We supply spindle modules to builders of disk test machines, who fit them into their own tables.
They need a compact rotary actuator module: a motor-driven spindle that turns a chuck and disk while the disk is measured.

1. Volume: 200 modules a year.
2. Endless rotation at 15,000 rpm, hub up, with a balanced chuck and disk of 0.5 kg. Torque: 0.12 N m rated, 0.4 N m peak for up to 3 s.
3. The chuck's seat and pilot must run true within 3 µm. No oil or grease may reach the disk, and the disk must be earthed through the spindle.
4. Balance grade G1 at full speed, correctable on the table with the chuck on or off.
5. Existing chucks need a flat seat 40 mm across, a 9 mm h5 pilot 2.5 mm high, and six M2 threads on a 34 mm circle.
6. The table has four M4 threads on a 56 mm square round a clear 70 mm hole. Bolts go in from the hub's side.
7. Room: chuck seat at most 95 mm above the table; at most 70 mm below it, without cables. Above the table, measured from the axis: 38 mm on the side where a measuring carriage passes, 60 mm opposite without the air tube, 45 mm on the other two sides.
8. Mass: at most 2.5 kg.
9. The machines supply 48 V, 5 V, and dry, oil-free air at 0.55 MPa, up to 50 litres a minute. There is no cooling liquid. Their amplifier needs three commutation signals, plus A, B and index at 1,024 lines a turn over RS-422.
10. Technicians set the carriage with a 30 mm wide gauge held against the module's side at its front edge. That spot must be hard and replaceable.
11. A 2 mm sheet guard lies on the front face. Its 35.5 mm notch, opposite the carriage, needs something to locate on.
12. Leads leave below the table and must stand a 20 N pull.

# The design

**Three micrometres at 15,000 rpm**

The loads are small. I estimate the rotor at 0.83 kg, so with the chuck the bearing carries 1.33 × 9.81 = 13 N along the axis. Accuracy, speed and cleanliness decide the design.

Ball bearings are the obvious first choice. A class 4 bearing with a 20 mm bore may run out 3 µm on its inner ring alone, which uses up the whole allowance. Grinding the seat in place could take that out, but not the grease that the bearing needs below the disk. The machines already have clean air, so I float the shaft on air.

The journal is 36 mm across and runs in a sleeve 50 mm long. Six M2.5 screws on a 29 mm circle hold the hub, and this journal leaves 18 − 14.5 − 1.25 = 2.25 mm of steel outside their threads. The radial film is 10 µm. A thrust plate at each end of the shaft faces an end of the sleeve. The shaft is 24 µm longer than the bare sleeve; less 3 µm of plating on each end, that leaves 18 µm of end play, or 9 µm a side. Shaft and sleeve are measured and paired.

I could bore the bearing straight into an aluminium block. Aluminium grows about 13 µm per metre and kelvin more than the shaft's steel, so 10 K of warming would change the play by 36 × 0.013 × 10 = 4.7 µm, nearly a quarter of the 20 µm in the bore. Shaft, sleeve and thrust plates are therefore all 420 stainless. Only a temperature difference between rotor and sleeve then matters, at about 0.5 µm of end play per kelvin. Nickel-PTFE on the sleeve keeps steel off steel if the rotor lands.

Two rows of eight jets feed the journal and eight jets feed each thrust face, all with 0.2 mm orifices. They are bought jewel inserts. Each goes home against a stop that leaves it 0.03 to 0.05 mm below the surface, because a deeper pocket invites air hammer. Each thrust land runs from 37 to 48.9 mm, about 800 mm². I estimate at least 75 N of net axial capacity against the 13 N needed, still to be tested.

Film drag is modest. At 28.3 m/s over 34 mm of journal land it takes 5.6 W, and the two thrust faces take 3.7 W. Together that is 9.3 W, or 0.006 N m.

**Driving it without a side load**

A belt would let the motor sit elsewhere, but 0.4 N m on a 20 mm pulley pulls 40 N sideways on the films. A motor inside the hub would shorten the module and put its heat right under the chuck. I put a frameless motor behind the bearing instead, with its magnets on a stub of the rear thrust plate. It needs no bearings of its own.

The bought kit has a 50 mm stator with a 15 mm stack and a 26 mm rotor, with a radial gap of 0.5 mm. At 0.027 N m per ampere, its rated 5 A gives 0.135 N m and 15 A gives 0.4 N m. The same constant means 0.027 × 1,571 = 42 V of back-EMF at full speed. That leaves only 6 V of the 48 V, so the peak torque is for running up, not for top speed.

The magnets overhang the stack by 5 mm towards three Hall latches. A set screw in a groove of the stator fixes its angle, and the sensor plate turns ±4° to trim the timing. The encoder gives 1,024 × 250 = 256 kHz, inside the reader's 300 kHz.

**Body, table and carriage**

The body is an 80 mm square, 60.5 mm long, with corners on a 98 mm circle. Half of 80 is 40 mm, which is too much on the carriage side, so I cut that side back to 32.5 mm. This leaves only 1 mm of wall beside the 63 mm front recess. That is also where the gauge touches, so a 1 mm strip of hardened 420 stainless covers the spot. Heat treatment can't harden the commoner 304. On the opposite side a small screwed-on key fills the guard's notch.

A separate 15 mm rear plate sits between block and table. The M4 bolts clamp through block and plate and never squeeze the 62 mm motor can, which passes through the table's hole. Their heads sit 30 mm deep, so 45.5 mm is gripped and an M4 × 55 reaches 9.5 mm into the table.

The plate is C-shaped. Its 40 mm gap lines up with a window in the can, and through both a key reaches the rear balance screws, 6 mm above the table. The front balance screws are reached through a 3.2 mm port in the block. Neither route passes through the chuck. An M3 × 6 screw in the front plate gives about 0.22 g × 20 mm = 4.4 g mm, and one turn trims about 0.11 g mm. With 0.25 g mm left in each plane, the bare rotor reaches 0.5 g mm / 830 g × 1,571 /s = 0.95 mm/s.

At 200 a year nothing repays a mould or a casting die. Block, rear plate and the earth contact's cap are milled from 6061 and nickel-plated, and the round parts are turned. Shaft and thrust plates are hardened, ground and lapped; the sleeve is ground, lapped and plated. The sleeve's bore, its flange seat and the motor's register are machined in one set-up of the block, and the seat is lapped last. The flange seats need 2 µm flatness, because the screws pull any unevenness through to the front thrust face.

**Leads, earth and assembly**

No cable crosses the turning joint. The motor lead, the Hall lead and a ten-way ribbon leave through a slot in the lid, held by a two-part clamp whose ribs bite 0.4 mm a side into the round leads. A carbon button on a bronze leaf touches the shaft's end and earths the disk. It sits outside the lid under its own cap, so its dust stays away from the encoder.

The jetted sleeve slides into the block from the front and six screws hold it. Only O-rings seal it, so it can be drawn and cleaned. The shaft enters from the rear with its thrust plate and magnets on, and the hub is drawn in from the front with the air on. Two guide pins catch the motor housing 4.5 mm before the stator reaches the magnets. Sensor plate, boards, disc, cover, lid and earth contact follow from behind.

**Check against the brief**

- Volume: no tooling stands in the way, as every made part comes from bar, tube, plate or sheet; capacity to lap and pair 200 bearings a year isn't shown and must be settled with the grinding shop.
- 15,000 rpm with 0.5 kg: missed. I estimate the first critical speed at 15,900 rpm for the tightest warm pairing, only 6 % above running speed. This is the weakest point, and so near resonance the disk could be thrown. A longer sleeve with its jet rows further apart has to be worked out, until the margin is the usual 20 %, or 18,000 rpm; it costs mass, drag and height. The rotor's inertia grows with it, so whether the 11.5 mm of height in hand is enough must still be calculated.
- Torque: the motor's peak rating matches for running up. Whether the buyer also needs 0.4 N m at top speed, which would take another winding, is still to be asked. At full speed the films' 0.006 N m of drag would leave a 4.5 A motor only 0.027 × 4.5 − 0.006 = 0.116 N m of the rated torque. The motor is therefore rated for 5 A: 0.027 × 5 = 0.135 N m leaves 0.015 N m for a longer sleeve's drag and the stator's iron losses, with up to 23 % more heat in its winding; whether the 6 V in hand can drive 5 A through the winding's resistance and inductance must be worked out before release, then tested.
- Run-out of 3 µm: to be tested. Boss and seat are ground on the spindle's own bearings to a 2 µm limit. That and the 1 µm lapped faces need equipment a general machine shop lacks.
- No oil or grease: met; the bearing has none. Earthing: resistance to be tested.
- G1: to be tested on each finished spindle. Access on the table: met.
- Chuck interface: met, with a 40 mm flat seat, a 9 mm h5 boss 2.5 mm high and six M2 threads on a 34 mm circle. Table interface: met, with four 4.5 mm holes on a 56 mm square and a 62 mm can in the 70 mm hole.
- Room: met with the short sleeve. Seat 83.5 mm above the table; 59.1 mm below it, over the cap's screw heads; 34.8 mm on the carriage side, over screw heads; 54.5 mm opposite, over the air fitting; 40 mm on the other two sides.
- Mass: I estimate 2.15 kg with the short sleeve. Sleeve, shaft and block add about 23 g per millimetre of length, so all 11.5 mm would make 2.15 + 11.5 × 0.023 = 2.41 kg; to be weighed.
- Air: I estimate 30 to 43 litres a minute; to be tested. Running without cooling liquid: to be tested.
- Signals: to be tested; both boards are drawn without their chips, so the Hall latches and the RS-422 driver must be added first.
- Gauge face: met; the strip is hardened 420 and replaceable, with 36.8 mm free between screw heads. Guard key: met, 35 mm long.
- Leads below the table: met, they leave the lid 48.5 mm below it. 20 N lead pull: to be tested.

One condition falls on the machine: it must block the drive below 0.4 MPa and keep the air on until the rotor stands still. The buyer has yet to confirm this, and the pressure switch isn't in the model; its port is plugged.

The model that follows still has the short sleeve, which holds up its release. No chuck may run at full speed, with or without a disk, until the longer sleeve is in and a tap test on the floating rotor confirms the 18,000 rpm.

design.py (build123d, millimetres) builds the pieces and their assembly, and ends with product, the parts list, where each made piece names the folder of its shop programs. Its other words: bodies: what moves as one, the first standing still; joins: how the copies of a body hold; joints: a tree, each at 0 in the pose drawn; cables: drawn only; order: each copy with the way it comes from, and how far; show: about six seconds of the product at work; in_place: wound, tied or threaded where it sits; yearly: how many are made in a year; spec: the ratings, loads, sizes and flows of such a product; drives: what moves each axis; tools: tool points with their payload; tolerances: datums, sizes and fits that matter, by piece. Part 1 of 2:

FILE: design.py
from math import cos, radians, sin, sqrt, tan

from build123d import *

# Direct-drive air-bearing spindle. In each piece Z runs rearward along the axis, X to the flat side and Y down.
# A station (_S) is measured rearward from the block's front face. Turned sections are (diameter, z, chamfer).

# Threads: pitch, clearance hole, counterbore
PITCH = {1.6: 0.35, 2: 0.4, 2.5: 0.45, 3: 0.5, 5: 0.8}
CLEAR = {1.6: 1.8, 2: 2.4, 2.5: 2.9, 4: 4.5}
CBORE = {1.6: 3.3, 2.5: 4.8, 4: 7.4}
DRILL_POINT, JIG_POINT = 140, 118
EDGE, LEAD_IN, MOUTH = 0.3, 0.5, 0.2
CLOSE, SLIP, BOND = 0.02, 0.04, 0.05
PILOT_TIGHT, PIN_TIGHT = 0.01, 0.02

# Block and rear plate
BODY_W, CORNER_D, FLAT_X, BLOCK_L, BODY_EDGE = 80, 98, 32.5, 60.5, 0.8
AXIS_H = BODY_W / 2
SPIGOT_D, SPIGOT_L, SPIGOT_PLAY = 70, 5, 0.1
RECESS_D = 63
RECESS_L, BORE_D, REGISTER_L = 12, 50, 1.5
MOUNT_PITCH = 56
MOUNT_CBORE_L = 30
RELIEF_X, RELIEF_W, RELIEF_L, RELIEF_R = 24, 9, 0.8, 1
PLATE_T, PLATE_GAP = 15, 40
PLATE_SCREW_X, PLATE_SCREW_Y, PLATE_DOWEL = 20, 35, (-35, 20)
DOWEL_D, DOWEL_L, DOWEL_IN, DOWEL_HOLE_D, DOWEL_HOLE_L = 2.5, 6, 3.5, 2.7, 3.5
# Two pins clock the motor housing, and lead it from 4.5 before the stator reaches the magnets
GUIDE_D, GUIDE_L, GUIDE_IN, GUIDE_HOLE_D, GUIDE_HOLE_L, GUIDE_ANGLES = 3, 30, 5.5, 3.3, 25.5, (110, 250)
GRIP, TAP_L = 10.5, 6.5  # grip and thread depth of the M2.5 x 16 screws in the block and the shaft
SMALL_TAP_L = 4.5
PORT_D, PORT_TAP_L, PORT_SEAL_D, PORT_SEAL_T = 5, 6, 8, 0.5  # M5 air ports on the far side
PORT_FEED_D = 2.05  # small where it meets the bore, so that the rear O-ring passes it unharmed

# Side block and edge strip
SIDE_L, SIDE_W, SIDE_H, SIDE_X, SIDE_PITCH, SIDE_CBORE_L = 35, 8, 6, -36, 27.5, 1.7
STRIP_L, STRIP_W, STRIP_T, STRIP_PITCH = 45, 6, 1, 40

# Hub
HUB_D, HUB_T, HUB_RIM_T, HUB_FLAT_D, HUB_SWEEP_R = 58, 7.5, 3, 40, 9
DISH_D, DISH_L, BOSS_D, BOSS_H = 22, 1, 9, 2.5
BOLT_CIRCLE, BOLTS, CHUCK_CIRCLE = 29, 6, 34
CHUCK_TAP_L = 5.5  # the six M2 holes are the chuck's alone

# Air bearing. Shaft, sleeve and thrust plates are of one steel, so that films and end play stay the same when it warms.
# The sleeve's nickel-PTFE keeps steel off steel when the rotor lands; the films are measured over it.
# Shafts and sleeves are paired for 0.018 to 0.022 of play in the bore and 0.017 to 0.019 of end play
FILM, END_FILM, PLATING = 0.01, 0.009, 0.003
JOURNAL_D, SLEEVE_L = 36, 50
FLANGE_D, FLANGE_L, FLANGE_CIRCLE, FLANGE_GRIP = 62.6, 5.5, 56, 2.7  # screws hold the sleeve and O-rings seal it, so it can be drawn and cleaned
THRUST_D, FRONT_THRUST_T, REAR_THRUST_T = 49.5, 7, 6  # both thrust lands are alike, and the rotor floats midway
# The rotor's pilots have no play. They are hollow, so that they give and the journal keeps its size
SHAFT_BORE_D, PLATE_BORE_D, PILOT_L, PILOT_BORE_D = 16, 18, 4, 13
VENT_D, VENT_W, END_VENT_L, VENT_HOLE_D, VENT_HOLE_Z = 37, 4, 6, 1.5, 5
# Each jet is pressed home against a shoulder, which leaves it just under the surface, and is then gauged: a deeper or wider pocket would hammer
JETS, JET_ROW_Z, JET_CIRCLE, JET_SEAT_D, JET_L, JET_BORE_D, ORIFICE_D = 8, 13.5, 43, 2, 3, 1, 0.2
JET_HEAD_D, JET_HEAD_T, JOURNAL_JET_SUNK, THRUST_JET_SUNK = 3.2, 1, 0.05, 0.03
JET_DRILL_D, JET_LEAD_D, JET_LEAD_L = 1.9, 1.8, 0.6
FEED_D, PLENUM_W, LINK_D = 1.2, 5, 48
ORING_ID, ORING_CORD, ORING_Z, GLAND_D, GLAND_W = 47.5, 1.5, 8, 47.6, 2
RING_SUNK = 0.3
RING_ID, RING_GROOVE_D, RING_GROOVE_W, RING_GROOVE_Z = 50.1, 52.1, 1.3, (1, 3.3)
RING_LOCK_ANGLE, LOCK_TIP_D, DIMPLE_D, DIMPLE_L = 90, 1.9, 2.7, 1  # a set screw in the underside holds and clocks the ring
COLLAR_D, COLLAR_L, COLLAR_TAP_Z, NECK_D, STUB_L, TIP_D, TIP_L = 40, 15.5, 13, 22, 68.5, 4, 10.5
EXHAUST_D, EXHAUST_Z, EXHAUST_BORE_D, EXHAUST_BORE_L = 2.5, 9, 6, 11
# Two balancing planes of six radial holes: the front thrust plate's behind a port in the far side, the collar's behind the window.
BALANCE_D, BALANCE_L, BALANCE_TAP_L, BALANCE_SUNK, BALANCE_PORT_D, BALANCE_PORT_ANGLE = 3, 6, 9, 1.5, 3.2, 180

# Motor
CAN_D, SEAM_S, WINDOW_S, WINDOW_ANGLE, CAN_BORE_D, LOCK_S = 62, 95.5, 80.5, 54, 47.5, 91
COVER_ID, CAN_SPIGOT_L, CAN_CIRCLE = 60, 3.5, 55
STATOR_S, STATOR_D, STATOR_ID, STACK_L, SLOTS = 81.5, 50, 27, 15, 12
TOOTH_W, SLOT_ID, SLOT_OD, SLOT_MOUTH = 3.6, 29.5, 44, 1.5
END_TURN_D, END_TURN_L = 46, 3.5
KEY_W, KEY_H = 2.6, 1  # the set screw enters this groove behind a tooth of phase U, and so clocks the stator to the Hall latches
ROTOR_D, ROTOR_ID, ROTOR_L, POLES, MAGNET_ID, MAGNET_SLEEVE_T = 26, 14, 20, 8, 20, 0.25
NUT_THREAD, NUT_PITCH, NUT_D, NUT_AF, NUT_L, UNDERCUT_D, UNDERCUT_W = 12, 0.75, 18, 16, 4, 10.8, 1.3

# Encoder plate and boards
CARRIER_D, CARRIER_H, CARRIER_PILOT_L, LUG_T, LUG_ID, LUG_CIRCLE = 59.5, 8.5, 2, 4, 32, 38
OPENINGS, OPENING_D, OPENING_R = ((32, 80), (100, 137), (223, 260), (280, 372)), 47, 2.5
TIMING, HEAD_ROOM_W, HEAD_ROOM_L, HEAD_ROOM_CIRCLE = 8, 5.5, 3, 55.7
CAN_ANGLES, CLAMP_ANGLES, LID_ANGLES, END_TAP_L = (45, 135, 225, 315), (90, 270), (165, 345), 8.5
HALL_ANGLES, READER_ANGLES, EARTH_ANGLE, EARTH_CIRCLE = (22, 180), (146.5, 213.5), 295, 53
BOARD_T, BOARD_HOLE_D, HALL_D, HALL_ID, ENCODER_D, ENCODER_ID = 1, 2.2, 46, 20, 48, 15
NOTCH_W, MOTOR_WAY, HALL_WAY, WAY_R = 8, 298, 55, 19.5
DISC_D, DISC_T, DISC_S, DISC_HUB_D, DISC_SEAT_D, DISC_SCREW_Z = 25.4, 0.6, 113.2, 12, 8, 3.5
READER_W, READER_H, READER_NEAR, READER_FAR, READER_EAR_H, READER_GAP = 26.7, 10.2, 8.6, 20.3, 8, 1.8
READER_PIN_PITCH, READER_PIN_L = 2.54, 2
SOCKET_X, SOCKET_L, SOCKET_W, SOCKET_H, PLUG_H, PLUG_GRIP = 18, 14.7, 5.2, 4, 4, 0.05
HALL_SOCKET_L, HALL_SOCKET_W, HALL_SOCKET_H, HALL_PLUG_H = 7, 2.9, 4.25, 2

# Lid, ground contact and cable clamp
LID_S, LID_T = 122, 2
LID_SPIGOT_L, LID_CBORE_L = 2.5, 1.2
LEAF_T, LEAF_W, LEAF_R, LEAF_ANGLE, LEAF_TIP, LEAF_END, LEAF_SCREWS = 0.3, 5, 0.6, 7, 3, 28, (20, 25)
BUTTON_D, BUTTON_L = 4, 2
# The button rubs outside the lid, under a cap that keeps its dust from the encoder
TIP_HOLE_D, CAP_ANGLE, CAP_W, CAP_H, CAP_ENDS, CAP_ROOM_H, CAP_ROOM_GAP = 5, 90, 9, 9, (-1, 26), 5, 0.5
CAP_EAR_Y, CAP_EAR_W, CAP_SCREW_PITCH = 15, 5, 14
SLOT_X, SLOT_W, CLAMP_TIP_H = 11, 9, 2.5
SLOT_Y, CLAMP_H, CLAMP_BOSS_Y, CLAMP_GAP, CLAMP_PLAY = 16.5, 7, -25, 0.6, 0.1
BITE_W, BITE_L, BITE_H, BITE_Z = 1.5, 7.6, 2.6, (2.1, 4.9)  # two grooves across each lead's bed leave three ribs that bite into it
FOOT_X, FOOT_Y, FOOT_SCREW_X, FOOT_SCREWS, JAW_SCREWS, JAW_SCREW_Z = 1, (-17.5, 13), 3.7, (-10, 10), (-14.5, 6.8), 4.5
MOTOR_LEAD_Y, RIBBON_Y, HALL_LEAD_Y = -20.5, -4, 14.5
WIRE_D, HALL_CABLE_D, LEAD_D, BRAID_T, SQUEEZE, RIBBON_SQUEEZE = 1.6, 3.9, 4.7, 0.4, 0.8, 0.1  # the cores fill their braid in the clamp
RIBBON_WAYS, RIBBON_PITCH, RIBBON_T, RIBBON_WEB_T = 10, 1.27, 1, 0.8
BAND_S, BAND_CORD = 165, 2.2

# Sizes that follow
SLEEVE_S = RECESS_L - FLANGE_L
SHAFT_S, SHAFT_L = SLEEVE_S - END_FILM - PLATING, SLEEVE_L + 2 * (END_FILM + PLATING)
SLEEVE_D, SLEEVE_ID = BORE_D - SLIP, JOURNAL_D + 2 * (FILM + PLATING)
PLENUM_D, JET_D, JET_SEAT_L = SLEEVE_ID + 2 * (JOURNAL_JET_SUNK + JET_L), JET_SEAT_D + PIN_TIGHT, THRUST_JET_SUNK + JET_L
BALANCE_S = SLEEVE_S - FRONT_THRUST_T / 2
HUB_S, STUB_S = SHAFT_S - FRONT_THRUST_T, SHAFT_S + SHAFT_L
SPIGOT_S = BLOCK_L + SPIGOT_L
CAN_S = SPIGOT_S - REGISTER_L
CARRIER_S = SEAM_S + CAN_SPIGOT_L
CAN_L, COVER_L = CARRIER_S - CAN_S, LID_S - SEAM_S
ENCODER_S = CARRIER_S + CARRIER_H
HALL_S = ENCODER_S - LUG_T - BOARD_T
INSIDE_S, CAP_S = LID_S - LID_SPIGOT_L, LID_S + LID_T
LEAF_S, BUTTON_S = CAP_S + CAP_ROOM_H, STUB_S + STUB_L
LEAF_DROP = LEAF_S - LEAF_T - BUTTON_L - BUTTON_S
LEAF_SLOPE = (LEAF_DROP - (2 * LEAF_R + LEAF_T) * (1 - cos(radians(LEAF_ANGLE)))) / sin(radians(LEAF_ANGLE))
ROTOR_Z, DISC_Z = (s - SLEEVE_S - SLEEVE_L for s in (STATOR_S, ENCODER_S))
UNDERCUT_Z = ROTOR_Z + ROTOR_L - 0.5
SWEEP_D = HUB_FLAT_D + 2 * sqrt(HUB_SWEEP_R**2 - (HUB_SWEEP_R - HUB_T + HUB_RIM_T) ** 2)
JET_ROWS, ORING_ROWS = (JET_ROW_Z, SLEEVE_L - JET_ROW_Z), (ORING_Z, SLEEVE_L - ORING_Z)
GAUGE_S, INLET_S = (SLEEVE_S + z for z in JET_ROWS)
JET_ANGLES = [k * 360 / JETS for k in range(JETS)]
THRUST_JET_ANGLES = [a + 180 / JETS for a in JET_ANGLES]
BOLT_ANGLES = [k * 360 / BOLTS for k in range(BOLTS)]
BETWEEN_BOLTS = [a + 180 / BOLTS for a in BOLT_ANGLES]


def polar(d, angles):
    """Points on a circle of diameter d."""
    return [(d / 2 * cos(radians(a)), d / 2 * sin(radians(a))) for a in angles]


MOUNT_HOLES = [(i * MOUNT_PITCH / 2, j * MOUNT_PITCH / 2) for i, j in ((1, 1), (-1, 1), (-1, -1), (1, -1))]
PLATE_HOLES = [(i * PLATE_SCREW_X, j * PLATE_SCREW_Y) for i, j in ((1, 1), (-1, 1), (-1, -1), (1, -1))]
SIDE_HOLES, STRIP_HOLES = (-SIDE_PITCH / 2, SIDE_PITCH / 2), (-STRIP_PITCH / 2, STRIP_PITCH / 2)
BOLT_HOLES, CHUCK_HOLES, FLANGE_HOLES = polar(BOLT_CIRCLE, BOLT_ANGLES), polar(CHUCK_CIRCLE, BETWEEN_BOLTS), polar(FLANGE_CIRCLE, BETWEEN_BOLTS)
THRUST_JETS = polar(JET_CIRCLE, THRUST_JET_ANGLES)
CAN_HOLES, CLAMP_HOLES, GUIDE_HOLES = (polar(CAN_CIRCLE, a) for a in (CAN_ANGLES, CLAMP_ANGLES, GUIDE_ANGLES))
HALL_HOLES, READER_HOLES, ENCODER_HOLES = (polar(LUG_CIRCLE, a) for a in (HALL_ANGLES, READER_ANGLES, CLAMP_ANGLES))
LID_HOLES, (EARTH_HOLE,) = polar(CAN_CIRCLE, LID_ANGLES), polar(EARTH_CIRCLE, [EARTH_ANGLE])
LEAF_HOLES, FOOT_HOLES = [(0, y) for y in LEAF_SCREWS], [(FOOT_SCREW_X, y) for y in FOOT_SCREWS]
CAP_TURN, CAP_HOLES = Rot(0, 0, CAP_ANGLE), [(side * CAP_SCREW_PITCH / 2, CAP_EAR_Y) for side in (-1, 1)]
CAP_TAPS = [tuple((CAP_TURN * Pos(*p)).position)[:2] for p in CAP_HOLES]
BITES = [(y, z) for y in (MOTOR_LEAD_Y, HALL_LEAD_Y) for z in BITE_Z]
MOTOR_WAY_AT, HALL_WAY_AT = polar(2 * WAY_R, (MOTOR_WAY, HALL_WAY))


# Sketch helpers
def chamfered(corners):
    """The corners of a closed turned section as (diameter, z), with their chamfers cut."""
    points, out = [Vector(c[0] / 2, c[1]) for c in corners], []
    for k, corner in enumerate(corners):
        p, size = points[k], corner[2] if len(corner) > 2 else 0
        ends = [p + (q - p).normalized() * size for q in (points[k - 1], points[(k + 1) % len(points)])] if size else [p]
        out += [(2 * q.X, q.Y) for q in ends]
    return out


def turned(corners):
    """Half of a turned piece's section, to revolve about Z."""
    with BuildSketch(Plane.XZ) as section:
        with BuildLine():
            Polyline([(d / 2, z) for d, z in chamfered(corners)], close=True)
        make_face()
    return section.sketch


def drilled(d, depth, mouth_d=0, mouth_l=0, point=DRILL_POINT):
    """A blind hole that runs down from z = 0 to the drill's point, with a tapped or reamed mouth if given."""
    mouth = [(mouth_d, 0), (mouth_d, -mouth_l), (d, -mouth_l)] if mouth_d else [(d, 0)]
    with BuildPart() as hole:
        revolve(turned([(0, 0), *mouth, (d, -depth), (0, -depth - d / 2 / tan(radians(point / 2)))]), Axis.Z)
    return hole.part


def tapped(d, depth):
    """A blind thread, drilled three pitches deeper."""
    return drilled(d - PITCH[d], depth + 3 * PITCH[d], d, depth)


def pin_seat(d, depth):
    """A blind hole, reamed tight for a pin that goes in so deep."""
    return drilled(d - 0.1, depth + 1.5, d - PIN_TIGHT, depth + 0.5)


def countersunk(d, size):
    """The chamfer at the mouth of a hole that runs down from z = 0."""
    with BuildPart() as mouth:
        revolve(turned([(0, 0), (d + 2 * size, 0), (0, -d / 2 - size)]), Axis.Z)
    return mouth.part


def on_rear(z, points):
    """Places on a face that looks rearward."""
    return [Pos(x, y, z) for x, y in points]


def on_front(z, points):
    """Places on a face that looks forward."""
    return [Pos(x, y, z) * Rot(180, 0, 0) for x, y in points]


def on_side(r, z, angle, y=0):
    """A place that looks outward from the axis."""
    return Rot(0, 0, angle) * Pos(r, y, z) * Rot(0, 90, 0)


def body_outline(flat_x=FLAT_X):
    with BuildSketch() as outline:
        Circle(CORNER_D / 2)
        with Locations((-BODY_W / 2, 0)):
            Rectangle(BODY_W / 2 + flat_x, BODY_W, align=(Align.MIN, Align.CENTER), mode=Mode.INTERSECT)
    return outline.sketch


def relief_outline():
    """Floor of the two reliefs for the bolt heads at the flat side."""
    with BuildSketch() as outline:
        with Locations([(RELIEF_X, y) for x, y in MOUNT_HOLES if x > 0]):
            RectangleRounded(BODY_W / 2 - RELIEF_X, RELIEF_W, RELIEF_R, align=(Align.MIN, Align.CENTER))
    return outline.sketch


def plate_outline():
    with BuildSketch() as outline:
        add(body_outline())
        Circle(SPIGOT_D / 2, mode=Mode.SUBTRACT)
        Rectangle(BODY_W, PLATE_GAP, align=(Align.MIN, Align.CENTER), mode=Mode.SUBTRACT)
    return outline.sketch


def side_outline():
    with BuildSketch() as outline:
        SlotOverall(SIDE_L, SIDE_W, rotation=90)
    return outline.sketch


def sector(inner_d, outer_d, start, end, corner_r=0):
    """Part of a ring, between two angles."""
    inner, outer = (polar(d, (start, (start + end) / 2, end)) for d in (inner_d, outer_d))
    with BuildSketch() as outline:
        with BuildLine():
            ThreePointArc(*inner)
            ThreePointArc(*outer)
            Line(inner[0], outer[0])
            Line(inner[2], outer[2])
        make_face()
        if corner_r:
            fillet(outline.vertices().sort_by_distance((0, 0, 0))[-2:], corner_r)
    return outline.sketch


def timing_slots(circle_d, angles, width):
    """Curved slots that let the encoder plate turn."""
    with BuildSketch() as outline:
        for a in angles:
            SlotArc(Edge.make_three_point_arc(*polar(circle_d, (a - TIMING / 2, a, a + TIMING / 2))), width)
    return outline.sketch


def board_outline(outer_d, inner_d, ways):
    with BuildSketch() as outline:
        Circle(outer_d / 2)
        Circle(inner_d / 2, mode=Mode.SUBTRACT)
        for a, width in ways:
            with Locations(Rot(0, 0, a) * Pos(outer_d / 2, 0)):
                RectangleRounded(outer_d - 2 * WAY_R + NOTCH_W, width, NOTCH_W / 4, mode=Mode.SUBTRACT)
    return outline.sketch


def slot_outline(play=0):
    """The lid's cable slot, open at the top."""
    with BuildSketch() as outline:
        with Locations((SLOT_X, SLOT_Y - CAN_D / 2)):
            SlotCenterToCenter(CAN_D, SLOT_W - play, rotation=90)
    return outline.sketch


def clamp_outline(side):
    """One half of the cable clamp: side -1 is the fixed half, 1 the jaw."""
    with BuildSketch() as outline:
        add(slot_outline(CLAMP_PLAY))
        Circle(CAN_D / 2, mode=Mode.INTERSECT)
        with Locations((SLOT_X + side * (CLAMP_GAP + SLOT_W) / 2, 0)):
            Rectangle(SLOT_W, CAN_D, mode=Mode.INTERSECT)
        with Locations((SLOT_X, MOTOR_LEAD_Y), (SLOT_X, HALL_LEAD_Y)):
            Circle((LEAD_D - SQUEEZE) / 2, mode=Mode.SUBTRACT)
        with Locations((SLOT_X + side * (RIBBON_T - RIBBON_SQUEEZE - SLOT_W) / 2, RIBBON_Y)):
            RectangleRounded(SLOT_W, RIBBON_WAYS * RIBBON_PITCH + 4.5, 2, mode=Mode.SUBTRACT)
    return outline.sketch


def foot_outline(notched=True):
    """The clamp's fixed half with the foot that lies on the lid, notched round the brush cap's end."""
    with BuildSketch() as outline:
        with Locations((FOOT_X, FOOT_Y[0])):
            RectangleRounded(SLOT_X - LEAD_D / 2 - FOOT_X, FOOT_Y[1] - FOOT_Y[0], 1, align=Align.MIN)
        add(clamp_outline(-1))
        fillet([outline.vertices().sort_by_distance((SLOT_X - SLOT_W / 2, y, 0))[0] for y in FOOT_Y], 2)
        if notched:
            with Locations((-CAP_ENDS[0], 0)):
                Circle(CAP_W / 2 + CAP_ROOM_GAP, mode=Mode.SUBTRACT)
    return outline.sketch


def cap_outline():
    with BuildSketch() as outline:
        with Locations((0, sum(CAP_ENDS) / 2)):
            SlotCenterToCenter(CAP_ENDS[1] - CAP_ENDS[0], CAP_W, rotation=90)
        with Locations((0, CAP_EAR_Y)):
            SlotOverall(CAP_SCREW_PITCH + CAP_EAR_W, CAP_EAR_W)
        fillet(outline.vertices().sort_by_distance((0, CAP_EAR_Y, 0))[:4], 2)
    return outline.sketch


def cap_room():
    with BuildSketch() as outline:
        with Locations((0, (LEAF_END - LEAF_TIP) / 2)):
            RectangleRounded(LEAF_W + 2 * CAP_ROOM_GAP, LEAF_END + LEAF_TIP + 2 * CAP_ROOM_GAP, 1.5)
    return outline.sketch


# Turned sections
PILOT_D, PLATE_SEAT_D, ROTOR_SEAT_D, DISC_SHAFT_D = SHAFT_BORE_D + PILOT_TIGHT, PLATE_BORE_D + PILOT_TIGHT, ROTOR_ID - CLOSE, DISC_SEAT_D - CLOSE
PLATE_SEAT_L, HUB_PILOT_L, TIP_Z = FRONT_THRUST_T - LEAD_IN, FRONT_THRUST_T + PILOT_L, STUB_L - TIP_L
SLEEVE = [(VENT_D, 0), (FLANGE_D, 0, EDGE), (FLANGE_D, FLANGE_L, EDGE), (SLEEVE_D, FLANGE_L), (SLEEVE_D, SLEEVE_L, LEAD_IN), (VENT_D, SLEEVE_L),
          (VENT_D, SLEEVE_L - END_VENT_L + LEAD_IN), (SLEEVE_ID, SLEEVE_L - END_VENT_L), (SLEEVE_ID, END_VENT_L), (VENT_D, END_VENT_L - LEAD_IN)]
RING_L, RING_D, RING_PORT_Z = SLEEVE_S - RING_SUNK, RECESS_D - SPIGOT_PLAY, BALANCE_S - RING_SUNK
RING = [(RING_ID, 0, EDGE), (RING_D, 0, EDGE), (RING_D, RING_L, LEAD_IN), (RING_ID, RING_L, EDGE)]
SHAFT = [(SHAFT_BORE_D, 0, LEAD_IN), (JOURNAL_D, 0, LEAD_IN), (JOURNAL_D, SHAFT_L, LEAD_IN), (SHAFT_BORE_D, SHAFT_L, LEAD_IN)]
FRONT_THRUST = [(PLATE_BORE_D, 0, LEAD_IN), (THRUST_D, 0, EDGE), (THRUST_D, FRONT_THRUST_T, EDGE), (PLATE_BORE_D, FRONT_THRUST_T, LEAD_IN)]
REAR_THRUST = [(0, -PILOT_L), (PILOT_D, -PILOT_L, LEAD_IN), (PILOT_D, 0), (THRUST_D, 0, EDGE), (THRUST_D, REAR_THRUST_T, EDGE), (COLLAR_D, REAR_THRUST_T, LEAD_IN),
               (COLLAR_D, COLLAR_L, EDGE), (NECK_D, COLLAR_L, LEAD_IN), (NECK_D, ROTOR_Z, EDGE), (ROTOR_SEAT_D, ROTOR_Z), (ROTOR_SEAT_D, UNDERCUT_Z, LEAD_IN),
               (NUT_THREAD, UNDERCUT_Z), (NUT_THREAD, DISC_Z, LEAD_IN), (DISC_SHAFT_D, DISC_Z), (DISC_SHAFT_D, TIP_Z, LEAD_IN), (TIP_D, TIP_Z, LEAD_IN), (TIP_D, STUB_L, LEAD_IN), (0, STUB_L)]
HUB = [(0, -HUB_T - BOSS_H), (BOSS_D, -HUB_T - BOSS_H, LEAD_IN), (BOSS_D, -HUB_T), (HUB_FLAT_D, -HUB_T), (SWEEP_D, -HUB_RIM_T), (HUB_D, -HUB_RIM_T, EDGE), (HUB_D, 0, EDGE),
       (PLATE_SEAT_D, 0), (PLATE_SEAT_D, PLATE_SEAT_L, LEAD_IN), (PILOT_D, PLATE_SEAT_L), (PILOT_D, HUB_PILOT_L, LEAD_IN), (0, HUB_PILOT_L)]
NUT = [(NUT_THREAD, 0), (NUT_D, 0, EDGE), (NUT_D, NUT_L, EDGE), (NUT_THREAD, NUT_L)]
CAN = [(CAN_BORE_D, 0, EDGE), (CAN_D - SLIP, 0, LEAD_IN), (CAN_D - SLIP, SEAM_S - CAN_S), (COVER_ID - SPIGOT_PLAY, SEAM_S - CAN_S), (COVER_ID - SPIGOT_PLAY, CAN_L, EDGE),
       (STATOR_D, CAN_L, LEAD_IN), (STATOR_D, STATOR_S - CAN_S), (CAN_BORE_D, STATOR_S - CAN_S)]
CARRIER = [(CAN_BORE_D, -CARRIER_PILOT_L), (STATOR_D - SPIGOT_PLAY, -CARRIER_PILOT_L, EDGE), (STATOR_D - SPIGOT_PLAY, 0), (CARRIER_D, 0), (CARRIER_D, CARRIER_H, EDGE),
           (LUG_ID, CARRIER_H), (LUG_ID, CARRIER_H - LUG_T), (CAN_BORE_D, CARRIER_H - LUG_T)]
COVER = [(COVER_ID, 0, 0.2), (CAN_D, 0, 0.4), (CAN_D, COVER_L), (COVER_ID, COVER_L, 0.2)]
LID = [(0, -LID_SPIGOT_L), (COVER_ID - SPIGOT_PLAY, -LID_SPIGOT_L, LEAD_IN), (COVER_ID - SPIGOT_PLAY, 0), (CAN_D, 0, EDGE), (CAN_D, LID_T, EDGE), (0, LID_T)]
BLOCK_BORE = [(0, 0), (RECESS_D + 2 * EDGE, 0), (RECESS_D, EDGE), (RECESS_D, RECESS_L), (BORE_D, RECESS_L, LEAD_IN), (BORE_D, CAN_S), (CAN_D, CAN_S), (CAN_D, SPIGOT_S), (0, SPIGOT_S)]


def groove(d0, d1, z0, z1):
    return turned([(d0, z0), (d1, z0), (d1, z1), (d0, z1)])


# Made pieces
def make_block():
    with BuildPart() as block:
        extrude(body_outline(BODY_W / 2), BLOCK_L)
        chamfer(block.edges().group_by(Axis.Z)[0], BODY_EDGE)
        revolve(turned([(0, BLOCK_L), (SPIGOT_D - SPIGOT_PLAY, BLOCK_L), (SPIGOT_D - SPIGOT_PLAY, SPIGOT_S, LEAD_IN), (0, SPIGOT_S)]), Axis.Z)
        split(bisect_by=Plane.YZ.offset(FLAT_X), keep=Keep.BOTTOM)
        revolve(turned(BLOCK_BORE), Axis.Z, mode=Mode.SUBTRACT)
        for floor in relief_outline().faces():
            extrude(Pos(0, 0, RELIEF_L) * floor, RELIEF_L, dir=(0, 0, -1), taper=-45, mode=Mode.SUBTRACT)
        with Locations(on_front(0, MOUNT_HOLES)):
            CounterBoreHole(CLEAR[4] / 2, CBORE[4] / 2, MOUNT_CBORE_L)
        with Locations(on_front(0, [(x, y) for x, y in MOUNT_HOLES if x < 0])):
            add(countersunk(CBORE[4], EDGE), mode=Mode.SUBTRACT)
        with Locations(on_front(0, [(SIDE_X, y) for y in SIDE_HOLES]) + [on_side(FLAT_X, STRIP_W / 2, 0, y) for y in STRIP_HOLES]):
            add(tapped(1.6, SMALL_TAP_L), mode=Mode.SUBTRACT)
        with Locations(on_front(RECESS_L, FLANGE_HOLES) + on_rear(BLOCK_L, PLATE_HOLES) + on_rear(CAN_S, CAN_HOLES)):
            add(tapped(2.5, TAP_L), mode=Mode.SUBTRACT)
        with Locations(on_rear(BLOCK_L, [PLATE_DOWEL])):
            add(pin_seat(DOWEL_D, DOWEL_IN), mode=Mode.SUBTRACT)
        with Locations(on_rear(CAN_S, GUIDE_HOLES)):
            add(pin_seat(GUIDE_D, GUIDE_IN), mode=Mode.SUBTRACT)
        for d, angle in ((BALANCE_PORT_D, BALANCE_PORT_ANGLE), (2.5, RING_LOCK_ANGLE)):
            with Locations(on_side(BODY_W / 2, BALANCE_S, angle)):
                Hole(d / 2, (BODY_W - RECESS_D) / 2 + 1)
        with Locations([on_side(BODY_W / 2, s, 180) for s in (GAUGE_S, INLET_S)]):
            add(tapped(PORT_D, PORT_TAP_L), mode=Mode.SUBTRACT)
            Hole(PORT_FEED_D / 2, (BODY_W - BORE_D) / 2 + 1)
    return block.part


def make_rear_plate():
    with BuildPart() as plate:
        extrude(body_outline(), PLATE_T)
        chamfer(plate.edges().group_by(Axis.Z)[0], BODY_EDGE)
        extrude(plate_outline(), PLATE_T, mode=Mode.INTERSECT)
        with Locations(on_rear(PLATE_T, MOUNT_HOLES)):
            Hole(CLEAR[4] / 2)
        with Locations(on_rear(PLATE_T, PLATE_HOLES)):
            CounterBoreHole(CLEAR[2.5] / 2, CBORE[2.5] / 2, PLATE_T - GRIP)
        with Locations(on_front(0, [PLATE_DOWEL])):
            add(drilled(DOWEL_HOLE_D, DOWEL_HOLE_L), mode=Mode.SUBTRACT)
    return plate.part


def make_side_block():
    with BuildPart() as block:
        extrude(side_outline(), -SIDE_H)
        chamfer(block.edges().group_by(Axis.Z)[0], EDGE)
        with Locations(on_front(-SIDE_H, [(0, y) for y in SIDE_HOLES])):
            CounterBoreHole(CLEAR[1.6] / 2, CBORE[1.6] / 2, SIDE_CBORE_L)
    return block.part


def make_edge_strip():
    with BuildPart() as strip:
        with BuildSketch():
            RectangleRounded(STRIP_W, STRIP_L, LEAD_IN)
            with Locations([(0, y) for y in STRIP_HOLES]):
                Circle(CLEAR[1.6] / 2, mode=Mode.SUBTRACT)
        extrude(amount=STRIP_T)
    return strip.part


def make_bearing_sleeve():
    with BuildPart() as sleeve:
        revolve(turned(SLEEVE), Axis.Z)
        revolve(groove(LINK_D, BORE_D, *JET_ROWS), Axis.Z, mode=Mode.SUBTRACT)
        revolve(groove(JOURNAL_D, VENT_D, (SLEEVE_L - VENT_W) / 2, (SLEEVE_L + VENT_W) / 2), Axis.Z, mode=Mode.SUBTRACT)
        for rows, d, w in ((JET_ROWS, PLENUM_D, PLENUM_W), (ORING_ROWS, GLAND_D, GLAND_W)):
            for z in rows:
                revolve(groove(d, BORE_D, z - w / 2, z + w / 2), Axis.Z, mode=Mode.SUBTRACT)
        with Locations([on_side(PLENUM_D / 2, z, a) for z in JET_ROWS for a in JET_ANGLES]):
            Hole(JET_SEAT_D / 2, JET_L + 0.5)
            add(countersunk(JET_SEAT_D, MOUTH), mode=Mode.SUBTRACT)
        with Locations(on_front(0, THRUST_JETS) + on_rear(SLEEVE_L, THRUST_JETS)):
            CounterBoreHole(JET_DRILL_D / 2, JET_SEAT_D / 2, JET_SEAT_L - 0.5, JET_SEAT_L)
            add(drilled(FEED_D, JET_ROW_Z - 1), mode=Mode.SUBTRACT)
        with Locations(on_front(0, FLANGE_HOLES)):
            CounterBoreHole(CLEAR[2.5] / 2, CBORE[2.5] / 2, FLANGE_L - FLANGE_GRIP, FLANGE_L)
    return sleeve.part


def make_labyrinth_ring():
    with BuildPart() as ring:
        revolve(turned(RING), Axis.Z)
        for z in RING_GROOVE_Z:
            revolve(groove(RING_ID - 1, RING_GROOVE_D, z, z + RING_GROOVE_W), Axis.Z, mode=Mode.SUBTRACT)
        with Locations(on_side(RING_D / 2, RING_PORT_Z, BALANCE_PORT_ANGLE)):
            Hole(BALANCE_PORT_D / 2, (RING_D - RING_ID) / 2 + 1)
        with Locations(on_side(RING_D / 2, RING_PORT_Z, RING_LOCK_ANGLE)):
            add(drilled(DIMPLE_D, DIMPLE_L, point=JIG_POINT), mode=Mode.SUBTRACT)
    return ring.part


VENT_HOLES = (VENT_HOLE_Z, SHAFT_L / 2, SHAFT_L - VENT_HOLE_Z)


def make_shaft():
    with BuildPart() as shaft:
        revolve(turned(SHAFT), Axis.Z)
        with Locations(on_front(0, BOLT_HOLES) + on_rear(SHAFT_L, BOLT_HOLES)):
            add(tapped(2.5, TAP_L), mode=Mode.SUBTRACT)
        with Locations([on_side(0, z, 90) for z in VENT_HOLES]):
            Hole(VENT_HOLE_D / 2, JOURNAL_D)
    return shaft.part


def make_front_thrust_plate():
    with BuildPart() as plate:
        revolve(turned(FRONT_THRUST), Axis.Z)
        with Locations(BOLT_HOLES):
            Hole(CLEAR[2.5] / 2)
        with Locations([on_side(THRUST_D / 2, FRONT_THRUST_T / 2, a) for a in BETWEEN_BOLTS]):
            add(tapped(BALANCE_D, BALANCE_TAP_L), mode=Mode.SUBTRACT)
    return plate.part


def make_rear_thrust_plate():
    with BuildPart() as plate:
        revolve(turned(REAR_THRUST), Axis.Z)
        revolve(groove(UNDERCUT_D, ROTOR_ID, UNDERCUT_Z, UNDERCUT_Z + UNDERCUT_W), Axis.Z, mode=Mode.SUBTRACT)
        with Locations(on_rear(COLLAR_L, BOLT_HOLES)):
            CounterBoreHole(CLEAR[2.5] / 2, CBORE[2.5] / 2, COLLAR_L - GRIP)
        with Locations([on_side(COLLAR_D / 2, COLLAR_TAP_Z, a) for a in BETWEEN_BOLTS]):
            add(tapped(BALANCE_D, BALANCE_TAP_L), mode=Mode.SUBTRACT)
        with Locations(on_front(-PILOT_L, [(0, 0)])):
            add(drilled(PILOT_BORE_D, PILOT_L), mode=Mode.SUBTRACT)
            add(drilled(EXHAUST_BORE_D, PILOT_L + EXHAUST_BORE_L), mode=Mode.SUBTRACT)
        with Locations(on_side(0, EXHAUST_Z, 90)):
            Hole(EXHAUST_D / 2, COLLAR_D)
    return plate.part


def make_hub():
    with BuildPart() as hub:
        revolve(turned(HUB), Axis.Z)
        with Locations((0, 0, -HUB_RIM_T - HUB_SWEEP_R)):
            Torus(SWEEP_D / 2, HUB_SWEEP_R, mode=Mode.SUBTRACT)
        revolve(groove(BOSS_D, DISH_D, -HUB_T, DISH_L - HUB_T), Axis.Z, mode=Mode.SUBTRACT)
        with Locations(on_front(-HUB_T, BOLT_HOLES)):
            CounterBoreHole(CLEAR[2.5] / 2, CBORE[2.5] / 2, HUB_T + FRONT_THRUST_T - GRIP)
            add(countersunk(CBORE[2.5], MOUTH), mode=Mode.SUBTRACT)
        with Locations(on_front(-HUB_T, CHUCK_HOLES)):
            add(drilled(2 - PITCH[2], HUB_T + 1, 2, CHUCK_TAP_L), mode=Mode.SUBTRACT)
            add(countersunk(2, MOUTH), mode=Mode.SUBTRACT)
        with Locations((0, 0, HUB_PILOT_L)):
            add(drilled(PILOT_BORE_D, HUB_PILOT_L - PILOT_L), mode=Mode.SUBTRACT)
    return hub.part


def make_rotor_nut():
    with BuildPart() as nut:
        revolve(turned(NUT), Axis.Z)
        with BuildSketch():
            RegularPolygon(NUT_AF / 2, 6, major_radius=False)
        extrude(amount=NUT_L, mode=Mode.INTERSECT)
    return nut.part


def make_motor_housing():
    with BuildPart() as can:
        revolve(turned(CAN), Axis.Z)
        extrude(sector(CAN_BORE_D - 2, CAN_D + 2, -WINDOW_ANGLE / 2, WINDOW_ANGLE / 2), WINDOW_S - CAN_S, dir=(0, 0, 1), mode=Mode.SUBTRACT)
        with Locations(CAN_HOLES):
            Hole(CLEAR[2.5] / 2)
        with Locations(on_rear(CAN_L, CLAMP_HOLES + LID_HOLES)):
            add(tapped(2.5, END_TAP_L), mode=Mode.SUBTRACT)
        with Locations(on_front(0, GUIDE_HOLES)):
            add(drilled(GUIDE_HOLE_D, GUIDE_HOLE_L), mode=Mode.SUBTRACT)
            add(countersunk(GUIDE_HOLE_D, EDGE), mode=Mode.SUBTRACT)
        with Locations(on_side(CAN_D / 2, LOCK_S - CAN_S, 0)):
            Hole(2.5 / 2, (CAN_D - STATOR_D) / 2 + 1)
    return can.part


def make_encoder_plate():
    with BuildPart() as plate:
        revolve(turned(CARRIER), Axis.Z)
        for start, end in OPENINGS:
            extrude(sector(LUG_ID - 4, OPENING_D, start, end, OPENING_R), CARRIER_H, dir=(0, 0, 1), mode=Mode.SUBTRACT)
        extrude(timing_slots(CAN_CIRCLE, CLAMP_ANGLES + LID_ANGLES, CLEAR[2.5]), CARRIER_H, dir=(0, 0, 1), mode=Mode.SUBTRACT)
        extrude(timing_slots(HEAD_ROOM_CIRCLE, CAN_ANGLES, HEAD_ROOM_W), HEAD_ROOM_L, dir=(0, 0, 1), mode=Mode.SUBTRACT)
        with Locations(HALL_HOLES + READER_HOLES + ENCODER_HOLES + [EARTH_HOLE]):
            Hole(2 / 2)
    return plate.part


def hall_outline():
    return board_outline(HALL_D, HALL_ID, [(MOTOR_WAY, NOTCH_W)])


def encoder_outline():
    return board_outline(ENCODER_D, ENCODER_ID, [(MOTOR_WAY, NOTCH_W), (HALL_WAY, NOTCH_W + 2)])


def make_hall_board():
    with BuildPart() as board:
        extrude(hall_outline(), BOARD_T)
        with Locations(HALL_HOLES):
            Hole(BOARD_HOLE_D / 2)
    return board.part


def make_encoder_board():
    with BuildPart() as board:
        extrude(encoder_outline(), BOARD_T)
        with Locations(READER_HOLES + ENCODER_HOLES):
            Hole(BOARD_HOLE_D / 2)
    return board.part


def make_cover():
    with BuildPart() as cover:
        revolve(turned(COVER), Axis.Z)
    return cover.part


def make_lid():
    with BuildPart() as lid:
        revolve(turned(LID), Axis.Z)
        extrude(slot_outline(), LID_T + LID_SPIGOT_L, both=True, mode=Mode.SUBTRACT)
        with Locations(on_rear(LID_T, LID_HOLES)):
            CounterBoreHole(CLEAR[2.5] / 2, CBORE[2.5] / 2, LID_CBORE_L)
        with Locations(CAP_TAPS + FOOT_HOLES):
            Hole(2 / 2)
        Hole(TIP_HOLE_D / 2)
    return lid.part


def make_brush_cap():
    with BuildPart() as cap:
        extrude(cap_outline(), CAP_H)
        extrude(cap_room(), CAP_ROOM_H, mode=Mode.SUBTRACT)
        with Locations(CAP_HOLES):
            Hole(CLEAR[2] / 2)
        with Locations(LEAF_HOLES):
            Hole(2 / 2)
    return cap.part


def clamp_half(side, hole_d):
    with BuildPart() as half:
        extrude(clamp_outline(side), CLAMP_H)
        if side < 0:
            extrude(Pos(0, 0, LID_T) * foot_outline(), CLAMP_H - LID_T)
            with Locations(FOOT_HOLES):
                Hole(CLEAR[2] / 2)
        with Locations((SLOT_X, CLAMP_BOSS_Y, CLAMP_TIP_H)):
            Box(2 * SLOT_W, SLOT_W, CLAMP_H, align=(Align.CENTER, Align.MAX, Align.MIN), mode=Mode.SUBTRACT)
        with BuildSketch(Plane.YZ.offset(SLOT_X)):
            with Locations(BITES):
                SlotOverall(BITE_L, BITE_W)
        extrude(amount=side * BITE_H, mode=Mode.SUBTRACT)
        with Locations([on_side(SLOT_X, JAW_SCREW_Z, 0, y) for y in JAW_SCREWS]):
            Hole(hole_d / 2, SLOT_X)
    return half.part


def make_cable_clamp():
    return clamp_half(-1, 2)


def make_clamp_jaw():
    return clamp_half(1, CLEAR[2])


def make_ground_spring():
    """Drawn as it sits: its root on z = 0, its tip on the axis."""
    with BuildPart() as leaf:
        with BuildSketch(Plane.YZ):
            with BuildLine():
                tip = Line((-LEAF_TIP, -LEAF_DROP - LEAF_T / 2), (LEAF_TIP, -LEAF_DROP - LEAF_T / 2))
                rise = JernArc(tip @ 1, tip % 1, LEAF_R + LEAF_T / 2, LEAF_ANGLE)
                slope = PolarLine(rise @ 1, LEAF_SLOPE, LEAF_ANGLE)
                level = JernArc(slope @ 1, slope % 1, LEAF_R + LEAF_T / 2, -LEAF_ANGLE)
                Line(level @ 1, (LEAF_END, -LEAF_T / 2))
            trace(line_width=LEAF_T)
        extrude(amount=LEAF_W / 2, both=True)
        with Locations(LEAF_HOLES):
            Hole(BOARD_HOLE_D / 2)
    return leaf.part


# Standard parts
def cap_screw(d, length):
    """ISO 4762."""
    head, key = {1.6: (3, 1.5), 2.5: (4.5, 2)}[d]
    with BuildPart() as screw:
        revolve(turned([(0, -length), (d, -length, 0.12 * d), (d, 0), (head, 0), (head, d, 0.08 * d), (0, d)]), Axis.Z)
        with BuildSketch(Plane.XY.offset(d)):
            RegularPolygon(key / 2, 6, major_radius=False)
        extrude(amount=-0.55 * d, mode=Mode.SUBTRACT)
    return screw.part


def pan_screw(d, length):
    """ISO 7045."""
    head, high = {1.6: (3.2, 1.3), 2: (4, 1.6)}[d]
    with BuildPart() as screw:
        revolve(turned([(0, -length), (d, -length, 0.12 * d), (d, 0), (head, 0), (head, high), (0, high)]), Axis.Z)
        fillet(screw.edges().group_by(Axis.Z)[-1], 0.55 * high)
        with BuildSketch(Plane.XY.offset(high)):
            Rectangle(d, d / 4)
            Rectangle(d / 4, d)
        extrude(amount=-0.6 * high, mode=Mode.SUBTRACT)
    return screw.part


def set_screw(d, length):
    """ISO 4026."""
    with BuildPart() as screw:
        revolve(turned([(0, -length), (d, -length, 0.12 * d), (d, 0), (0, 0)]), Axis.Z)
        with BuildSketch():
            RegularPolygon({2: 0.9, 2.5: 1.3, 3: 1.5}[d] / 2, 6, major_radius=False)
        extrude(amount=-0.39 * length, mode=Mode.SUBTRACT)
    return screw.part


def dowel(d, length):
    """ISO 2338."""
    with BuildPart() as pin:
        revolve(turned([(0, 0), (d, 0, d / 10), (d, length, d / 10), (0, length)]), Axis.Z)
    return pin.part


def make_o_ring():
    with BuildPart() as ring:
        Torus((ORING_ID + ORING_CORD) / 2, ORING_CORD / 2)
    return ring.part


# Bought units
def make_thrust_jet():
    """A plain insert, pressed in from the thrust face until its lead, which ends at z = 0, stands on the seat's flat floor."""
    with BuildPart() as jet:
        revolve(turned([(ORIFICE_D, -JET_L), (JET_D, -JET_L), (JET_D, -JET_LEAD_L), (JET_LEAD_D, -JET_LEAD_L + 0.1), (JET_LEAD_D, 0), (JET_BORE_D, 0), (JET_BORE_D, 0.5 - JET_L),
                        (ORIFICE_D, 0.5 - JET_L)]), Axis.Z)
    return jet.part


def make_journal_jet():
    """Pressed in from the plenum down to its head, on which the supply holds it."""
    with BuildPart() as jet:
        revolve(turned([(ORIFICE_D, -JET_L), (JET_D, -JET_L), (JET_D, 0), (JET_HEAD_D, 0), (JET_HEAD_D, JET_HEAD_T, MOUTH), (JET_BORE_D, JET_HEAD_T), (JET_BORE_D, 0.5 - JET_L),
                        (ORIFICE_D, 0.5 - JET_L)]), Axis.Z)
    return jet.part


def make_air_fitting():
    """Push-in fitting, M5 to a 4 mm tube."""
    with BuildPart() as fitting:
        with BuildSketch():
            RegularPolygon(8 / 2, 6, major_radius=False)
        extrude(amount=5)
        revolve(turned([(0, -4), (PORT_D, -4, LEAD_IN), (PORT_D, 0), (8, 0), (8, 12, LEAD_IN), (6, 12), (6, 13), (8, 13), (8, 14), (0, 14)]), Axis.Z)
        with Locations((0, 0, 14)):
            CounterBoreHole(2.5 / 2, 4 / 2, 12)
    return fitting.part


def make_gauge_plug():
    with BuildPart() as plug:
        revolve(turned([(0, -4), (PORT_D, -4, LEAD_IN), (PORT_D, 0), (8, 0), (8, 2.5, LEAD_IN), (0, 2.5)]), Axis.Z)
        with BuildSketch(Plane.XY.offset(2.5)):
            RegularPolygon(2.5 / 2, 6, major_radius=False)
        extrude(amount=-2, mode=Mode.SUBTRACT)
    return plug.part


def make_port_seal():
    with BuildPart() as washer:
        revolve(groove(PORT_D + 0.1, PORT_SEAL_D, 0, PORT_SEAL_T), Axis.Z)
    return washer.part


def stator_slots():
    with BuildSketch() as slots:
        Circle(SLOT_OD / 2)
        Circle(SLOT_ID / 2, mode=Mode.SUBTRACT)
        with PolarLocations(STATOR_D / 2, SLOTS):
            Rectangle(STATOR_D - STATOR_ID, TOOTH_W, mode=Mode.SUBTRACT)
    return slots.sketch


def make_motor_stator():
    with BuildPart() as stator:
        with BuildSketch():
            Circle((STATOR_D - BOND) / 2)
            Circle(STATOR_ID / 2, mode=Mode.SUBTRACT)
            add(stator_slots(), mode=Mode.SUBTRACT)
            with PolarLocations(SLOT_ID / 2, SLOTS, 180 / SLOTS):
                Rectangle(SLOT_ID - STATOR_ID + 1, SLOT_MOUTH, mode=Mode.SUBTRACT)
            with Locations(((STATOR_D - BOND) / 2, 0)):
                Rectangle(2 * KEY_H, KEY_W, mode=Mode.SUBTRACT)
        extrude(amount=STACK_L)
        revolve(turned([(0, 0), (STATOR_D - BOND, 0, EDGE), (STATOR_D - BOND, STACK_L, EDGE), (0, STACK_L)]), Axis.Z, mode=Mode.INTERSECT)
    return stator.part


def make_stator_winding():
    with BuildPart() as winding:
        extrude(stator_slots(), STACK_L)
        for z, way in ((0, -1), (STACK_L, 1)):
            revolve(turned([(SLOT_ID - 1, z), (END_TURN_D, z), (END_TURN_D, z + way * END_TURN_L, 1), (SLOT_ID - 1, z + way * END_TURN_L, 1)]), Axis.Z)
    return winding.part


def make_motor_rotor():
    """Back iron, eight magnets and their retaining sleeve."""
    with BuildPart() as rotor:
        with BuildSketch():
            Circle(ROTOR_D / 2)
            Circle(ROTOR_ID / 2, mode=Mode.SUBTRACT)
            with PolarLocations(((ROTOR_D + MAGNET_ID) / 2 - MAGNET_SLEEVE_T) / 2, POLES):
                Rectangle((ROTOR_D - MAGNET_ID) / 2 - MAGNET_SLEEVE_T, 0.8, mode=Mode.SUBTRACT)
        extrude(amount=ROTOR_L)
        chamfer([e for e in rotor.edges().filter_by(GeomType.CIRCLE) if e.radius < MAGNET_ID / 2], EDGE)
    return rotor.part


def make_code_disc():
    z, hub_l = DISC_S - ENCODER_S, DISC_S - ENCODER_S + DISC_T + 0.5
    with BuildPart() as disc:
        revolve(turned([(DISC_SEAT_D, 0, EDGE), (DISC_HUB_D, 0), (DISC_HUB_D, z), (DISC_D, z), (DISC_D, z + DISC_T), (DISC_HUB_D, z + DISC_T), (DISC_HUB_D, hub_l), (DISC_SEAT_D, hub_l)]), Axis.Z)
        with Locations(on_side(DISC_HUB_D / 2, DISC_SCREW_Z, 270)):
            Hole(2 / 2, DISC_HUB_D / 2)
    return disc.part


def make_encoder_reader():
    with BuildPart() as reader:
        with Locations((-READER_NEAR, 0)):
            Box(READER_FAR - READER_NEAR, READER_W, READER_EAR_H, align=(Align.MAX, Align.CENTER, Align.MIN))
            Box(READER_FAR - READER_NEAR, READER_W - 11, READER_H, align=(Align.MAX, Align.CENTER, Align.MIN))
        with Locations((0, 0, DISC_S + DISC_T / 2 - ENCODER_S - BOARD_T)):
            Box(DISC_D + 1.6, 2 * READER_W, READER_GAP, mode=Mode.SUBTRACT)
        with Locations(READER_HOLES):
            Hole(CLEAR[2] / 2)
        with Locations((-READER_FAR, 0)), GridLocations(0, READER_PIN_PITCH, 1, 5):
            Box(READER_PIN_L, 0.6, 0.4, align=(Align.MAX, Align.CENTER, Align.MIN))
    return reader.part


def socket(length, width, height):
    """A keyed board socket."""
    with BuildPart() as body:
        Box(width, length, height, align=(Align.CENTER, Align.CENTER, Align.MIN))
        extrude(Pos(0, 0, 1) * plug_nose(length, width), height, mode=Mode.SUBTRACT)
    return body.part


def plug_nose(length, width):
    with BuildSketch() as nose:
        Rectangle(width - 1.2, length - 1.2)
        chamfer(nose.vertices().group_by(Axis.X)[-1], 0.6)
    return nose.sketch

def plug(length, width, socket_h, height):
    """The keyed plug for such a socket; its shoulder is z = 0."""
    with BuildPart() as body:
        Box(width, length, height, align=(Align.CENTER, Align.CENTER, Align.MIN))
        extrude(plug_nose(length + PLUG_GRIP, width + PLUG_GRIP), 1 - socket_h)
    return body.part


def make_earth_lug():
    with BuildPart() as lug:
        with BuildSketch():
            Circle(4.5 / 2)
            Rectangle(5.5, 2.6, align=(Align.MAX, Align.CENTER))
            Circle(BOARD_HOLE_D / 2, mode=Mode.SUBTRACT)
        extrude(amount=0.5)
        with Locations((-4.2, 0)):
            Cylinder(2.4 / 2, 4, align=(Align.CENTER, Align.CENTER, Align.MIN))
    return lug.part


def make_carbon_button():
    with BuildPart() as button:
        revolve(turned([(0, 0), (BUTTON_D, 0, EDGE), (BUTTON_D, BUTTON_L), (0, BUTTON_L)]), Axis.Z)
    return button.part


def make_ribbon_plug():
    with BuildPart() as body:
        add(plug(SOCKET_L, SOCKET_W, SOCKET_H, PLUG_H))
        extrude(Plane.YZ * Pos(0, RIBBON_S - ENCODER_S - BOARD_T - SOCKET_H) * ribbon_section(), SOCKET_W, dir=(-1, 0, 0), mode=Mode.SUBTRACT)
    return body.part


def end_plug(sizes, lead):
    """A keyed free plug that lies on the floor; its lead ends at x = 0 and its mouth looks along -X."""
    width, height, length, ways, pitch = sizes
    with BuildPart() as body:
        with Locations((CRIMP_L, 0)):
            Box(length, width, height, align=(Align.MAX, Align.CENTER, Align.MIN))
        extrude(Plane.YZ * Pos(0, height / 2) * lead, CRIMP_L, dir=(1, 0, 0), mode=Mode.SUBTRACT)
        with Locations((CRIMP_L - length, 0, height)):
            Box(length / 2, 3, 1.2, align=(Align.MIN, Align.CENTER, Align.MIN))
        with Locations(Plane.YZ.offset(CRIMP_L - length)), Locations((0, height / 2)), GridLocations(pitch, pitch, ways // 2, 2):
            Box(pitch / 2, pitch / 2, length - CRIMP_L, mode=Mode.SUBTRACT)
    return body.part


# The folded leads, seen from the axis at the front face with z up: a point, the way that the lead is wide there, its width and its thickness.
UP, DOWN, LEVEL, FORWARD = (0, 0, 1), (0, 0, -1), (1, 0, 0), (0, -1, 0)
CLAMPED = (INSIDE_S, LID_S + LID_T, LID_S + CLAMP_H)
RIBBON_S = INSIDE_S - (SOCKET_X - SOCKET_W / 2 - SLOT_X)
END_X, CRIMP_L = -34, 5.5
MOTOR_PLUG, HALL_PLUG, IDC_PLUG = (9.6, 9.6, 19.6, 4, 4.2), (9.85, 8.3, 14, 6, 3), (17.3, 6.1, 11, 10, 2.54)  # width, height, length, ways, pitch
MOTOR_END_Z, HALL_END_Z, RIBBON_END_Z = (sizes[1] / 2 - AXIS_H for sizes in (MOTOR_PLUG, HALL_PLUG, IDC_PLUG))
CRIMPED = (END_X + 9, END_X + CRIMP_L, END_X)
MOTOR_END_Y, HALL_END_Y, RIBBON_END_Y = 146, 157, 131
MOTOR_LEAD = [
    *[((SLOT_X, s, -MOTOR_LEAD_Y), UP, LEAD_D, LEAD_D) for s in CLAMPED],
    ((10.5, 139, 19.5), (-1, 0, 2), 11, 5.5), ((11.5, 148, 15.5), (-1, 1, 2), 13, 5.5), ((14.5, 156, 9.5), (-1, 2, 3), 12, 5.5), ((17.5, BAND_S, 4), UP, 11, 5.5),
    ((21.5, 177, 0.5), UP, 9, 6), ((25, 195, -4.5), (1, 0, 2), 8, 6), ((24, 215, -7), (1, 0, 1), 8, 6), ((18, 232, -7.5), (1, 1, 2), 8, 6), ((8, 239, -7), (0, 1, 3), 9, 6),
    ((-1.5, 234, -4.5), UP, 10, 6), ((-4, 222, -2), (-1, 0, 4), 12, 6), ((-2.5, 203, 0.5), (-1, 0, 4), 11, 6), ((-1, 180, 1.5), UP, 9, 5.5),
    ((-2, BAND_S, 2), UP, 9, 5.5), ((-4, 153, -5), (0, -1, 2), 8, 5.5), ((-8, 146, -18), FORWARD, 7, 5.5), ((-17, MOTOR_END_Y, -32), FORWARD, 6, 5.5),
    *[((x, MOTOR_END_Y, MOTOR_END_Z), FORWARD, LEAD_D, LEAD_D) for x in CRIMPED]]
HALL_LEAD = [
    *[((SLOT_X, s, -HALL_LEAD_Y), UP, LEAD_D, LEAD_D) for s in CLAMPED],
    ((11.5, 141, -10.5), UP, 7, 5.5), ((12.5, 153, -7), (1, 0, 2), 9, 5), ((15.5, BAND_S, -7.5), (1, 0, 2), 10, 5), ((25, 177, -11), UP, 11.5, 5),
    ((34.5, 192, -13), UP, 12, 5), ((39.5, 206, -15), UP, 12, 5), ((36.5, 218, -16), UP, 11, 5), ((26.5, 223, -17), UP, 11, 5), ((16.5, 217.5, -17), UP, 10, 5),
    ((12, 205, -14.5), (1, 0, 2), 9, 5), ((8.5, 186, -9), (1, 0, 1), 8, 5), ((5, BAND_S, -9), LEVEL, 8, 5), ((1.5, 156, -16), (1, -1, 0), 7, 5), ((-4.5, 154.5, -27), FORWARD, 6, 5),
    ((-15, 156, -34.5), FORWARD, LEAD_D, LEAD_D), *[((x, HALL_END_Y, HALL_END_Z), FORWARD, LEAD_D, LEAD_D) for x in CRIMPED]]
RIBBON = [
    *[((x, s, -RIBBON_Y), DOWN) for x, s in ((SOCKET_X, RIBBON_S), (SOCKET_X - SOCKET_W / 2, RIBBON_S), (SLOT_X + 1.3, RIBBON_S + 1.3))],
    *[((SLOT_X, s, -RIBBON_Y), DOWN) for s in (INSIDE_S, LID_S, *CLAMPED[1:])], ((11, 145, 4.5), (3, 0, -2)), ((8, BAND_S, 5), (3, 0, -2)),
    ((12.5, 190, 1.5), LEVEL), ((16.5, 208, 0), LEVEL), ((19, 223, -1), LEVEL), ((19.5, 227, 0), LEVEL), ((19.5, 229, 3.5), LEVEL), ((19.5, 227, 7), LEVEL),
    ((19, 223, 8), (6, 0, -1)), ((17.5, 212, 8.5), (4, 0, -1)), ((14.5, 194, 9), (4, 0, -1)), ((7, BAND_S, 10.5), (8, 0, -1)), ((-2, 153, 7.5), (4, -2, 1)), ((-7, 141, -2), (1, -1, 0)),
    ((-10, 133, -15), (1, -3, 0)), ((-17, RIBBON_END_Y, -31), FORWARD), *[((x, RIBBON_END_Y, RIBBON_END_Z), FORWARD) for x in CRIMPED]]
BAND = [(-1.5, 12.5), (18, 12), (22, 6), (20.5, -7), (17, -13.5), (1, -12.5), (-6.5, 1)]


def stations(rows, steps=2):
    """Planes along a lead, X the way that it is wide, with its sizes at each."""
    line = Edge.make_spline([row[0] for row in rows], [(-1, 0, 0) if rows is RIBBON else (0, 1, 0), (-1, 0, 0)], scale=False)
    marks, out = [line.param_at_point(row[0]) for row in rows], []
    for k in range((len(rows) - 1) * steps + 1):
        i = min(k // steps, len(rows) - 2)
        f, a, b = k / steps - i, rows[i], rows[i + 1]
        u = marks[i] + f * (marks[i + 1] - marks[i])
        wide, ahead = Vector(a[1]).normalized() * (1 - f) + Vector(b[1]).normalized() * f, line % u
        out.append((Plane(line @ u, wide - ahead * wide.dot(ahead), ahead), [p + f * (q - p) for p, q in zip(a[2:], b[2:])]))
    return out


def braid(rows):
    """A sleeve that is round where it is gathered and flat in the loops."""
    with BuildPart() as sleeve:
        for wall, mode in ((0, Mode.ADD), (BRAID_T, Mode.SUBTRACT)):
            loft([plane * oval(width - 2 * wall, thickness - 2 * wall) for plane, (width, thickness) in stations(rows, 3)], mode=mode)
    return sleeve.part


def oval(width, thickness):
    with BuildSketch() as section:
        with BuildLine():
            for side in (1, -1):
                Spline([(side * x * width, side * y * thickness) for x, y in polar(1, range(0, 181, 30))])
        make_face()
    return section.sketch


def make_motor_braid():
    return braid(MOTOR_LEAD)


def make_hall_braid():
    return braid(HALL_LEAD)
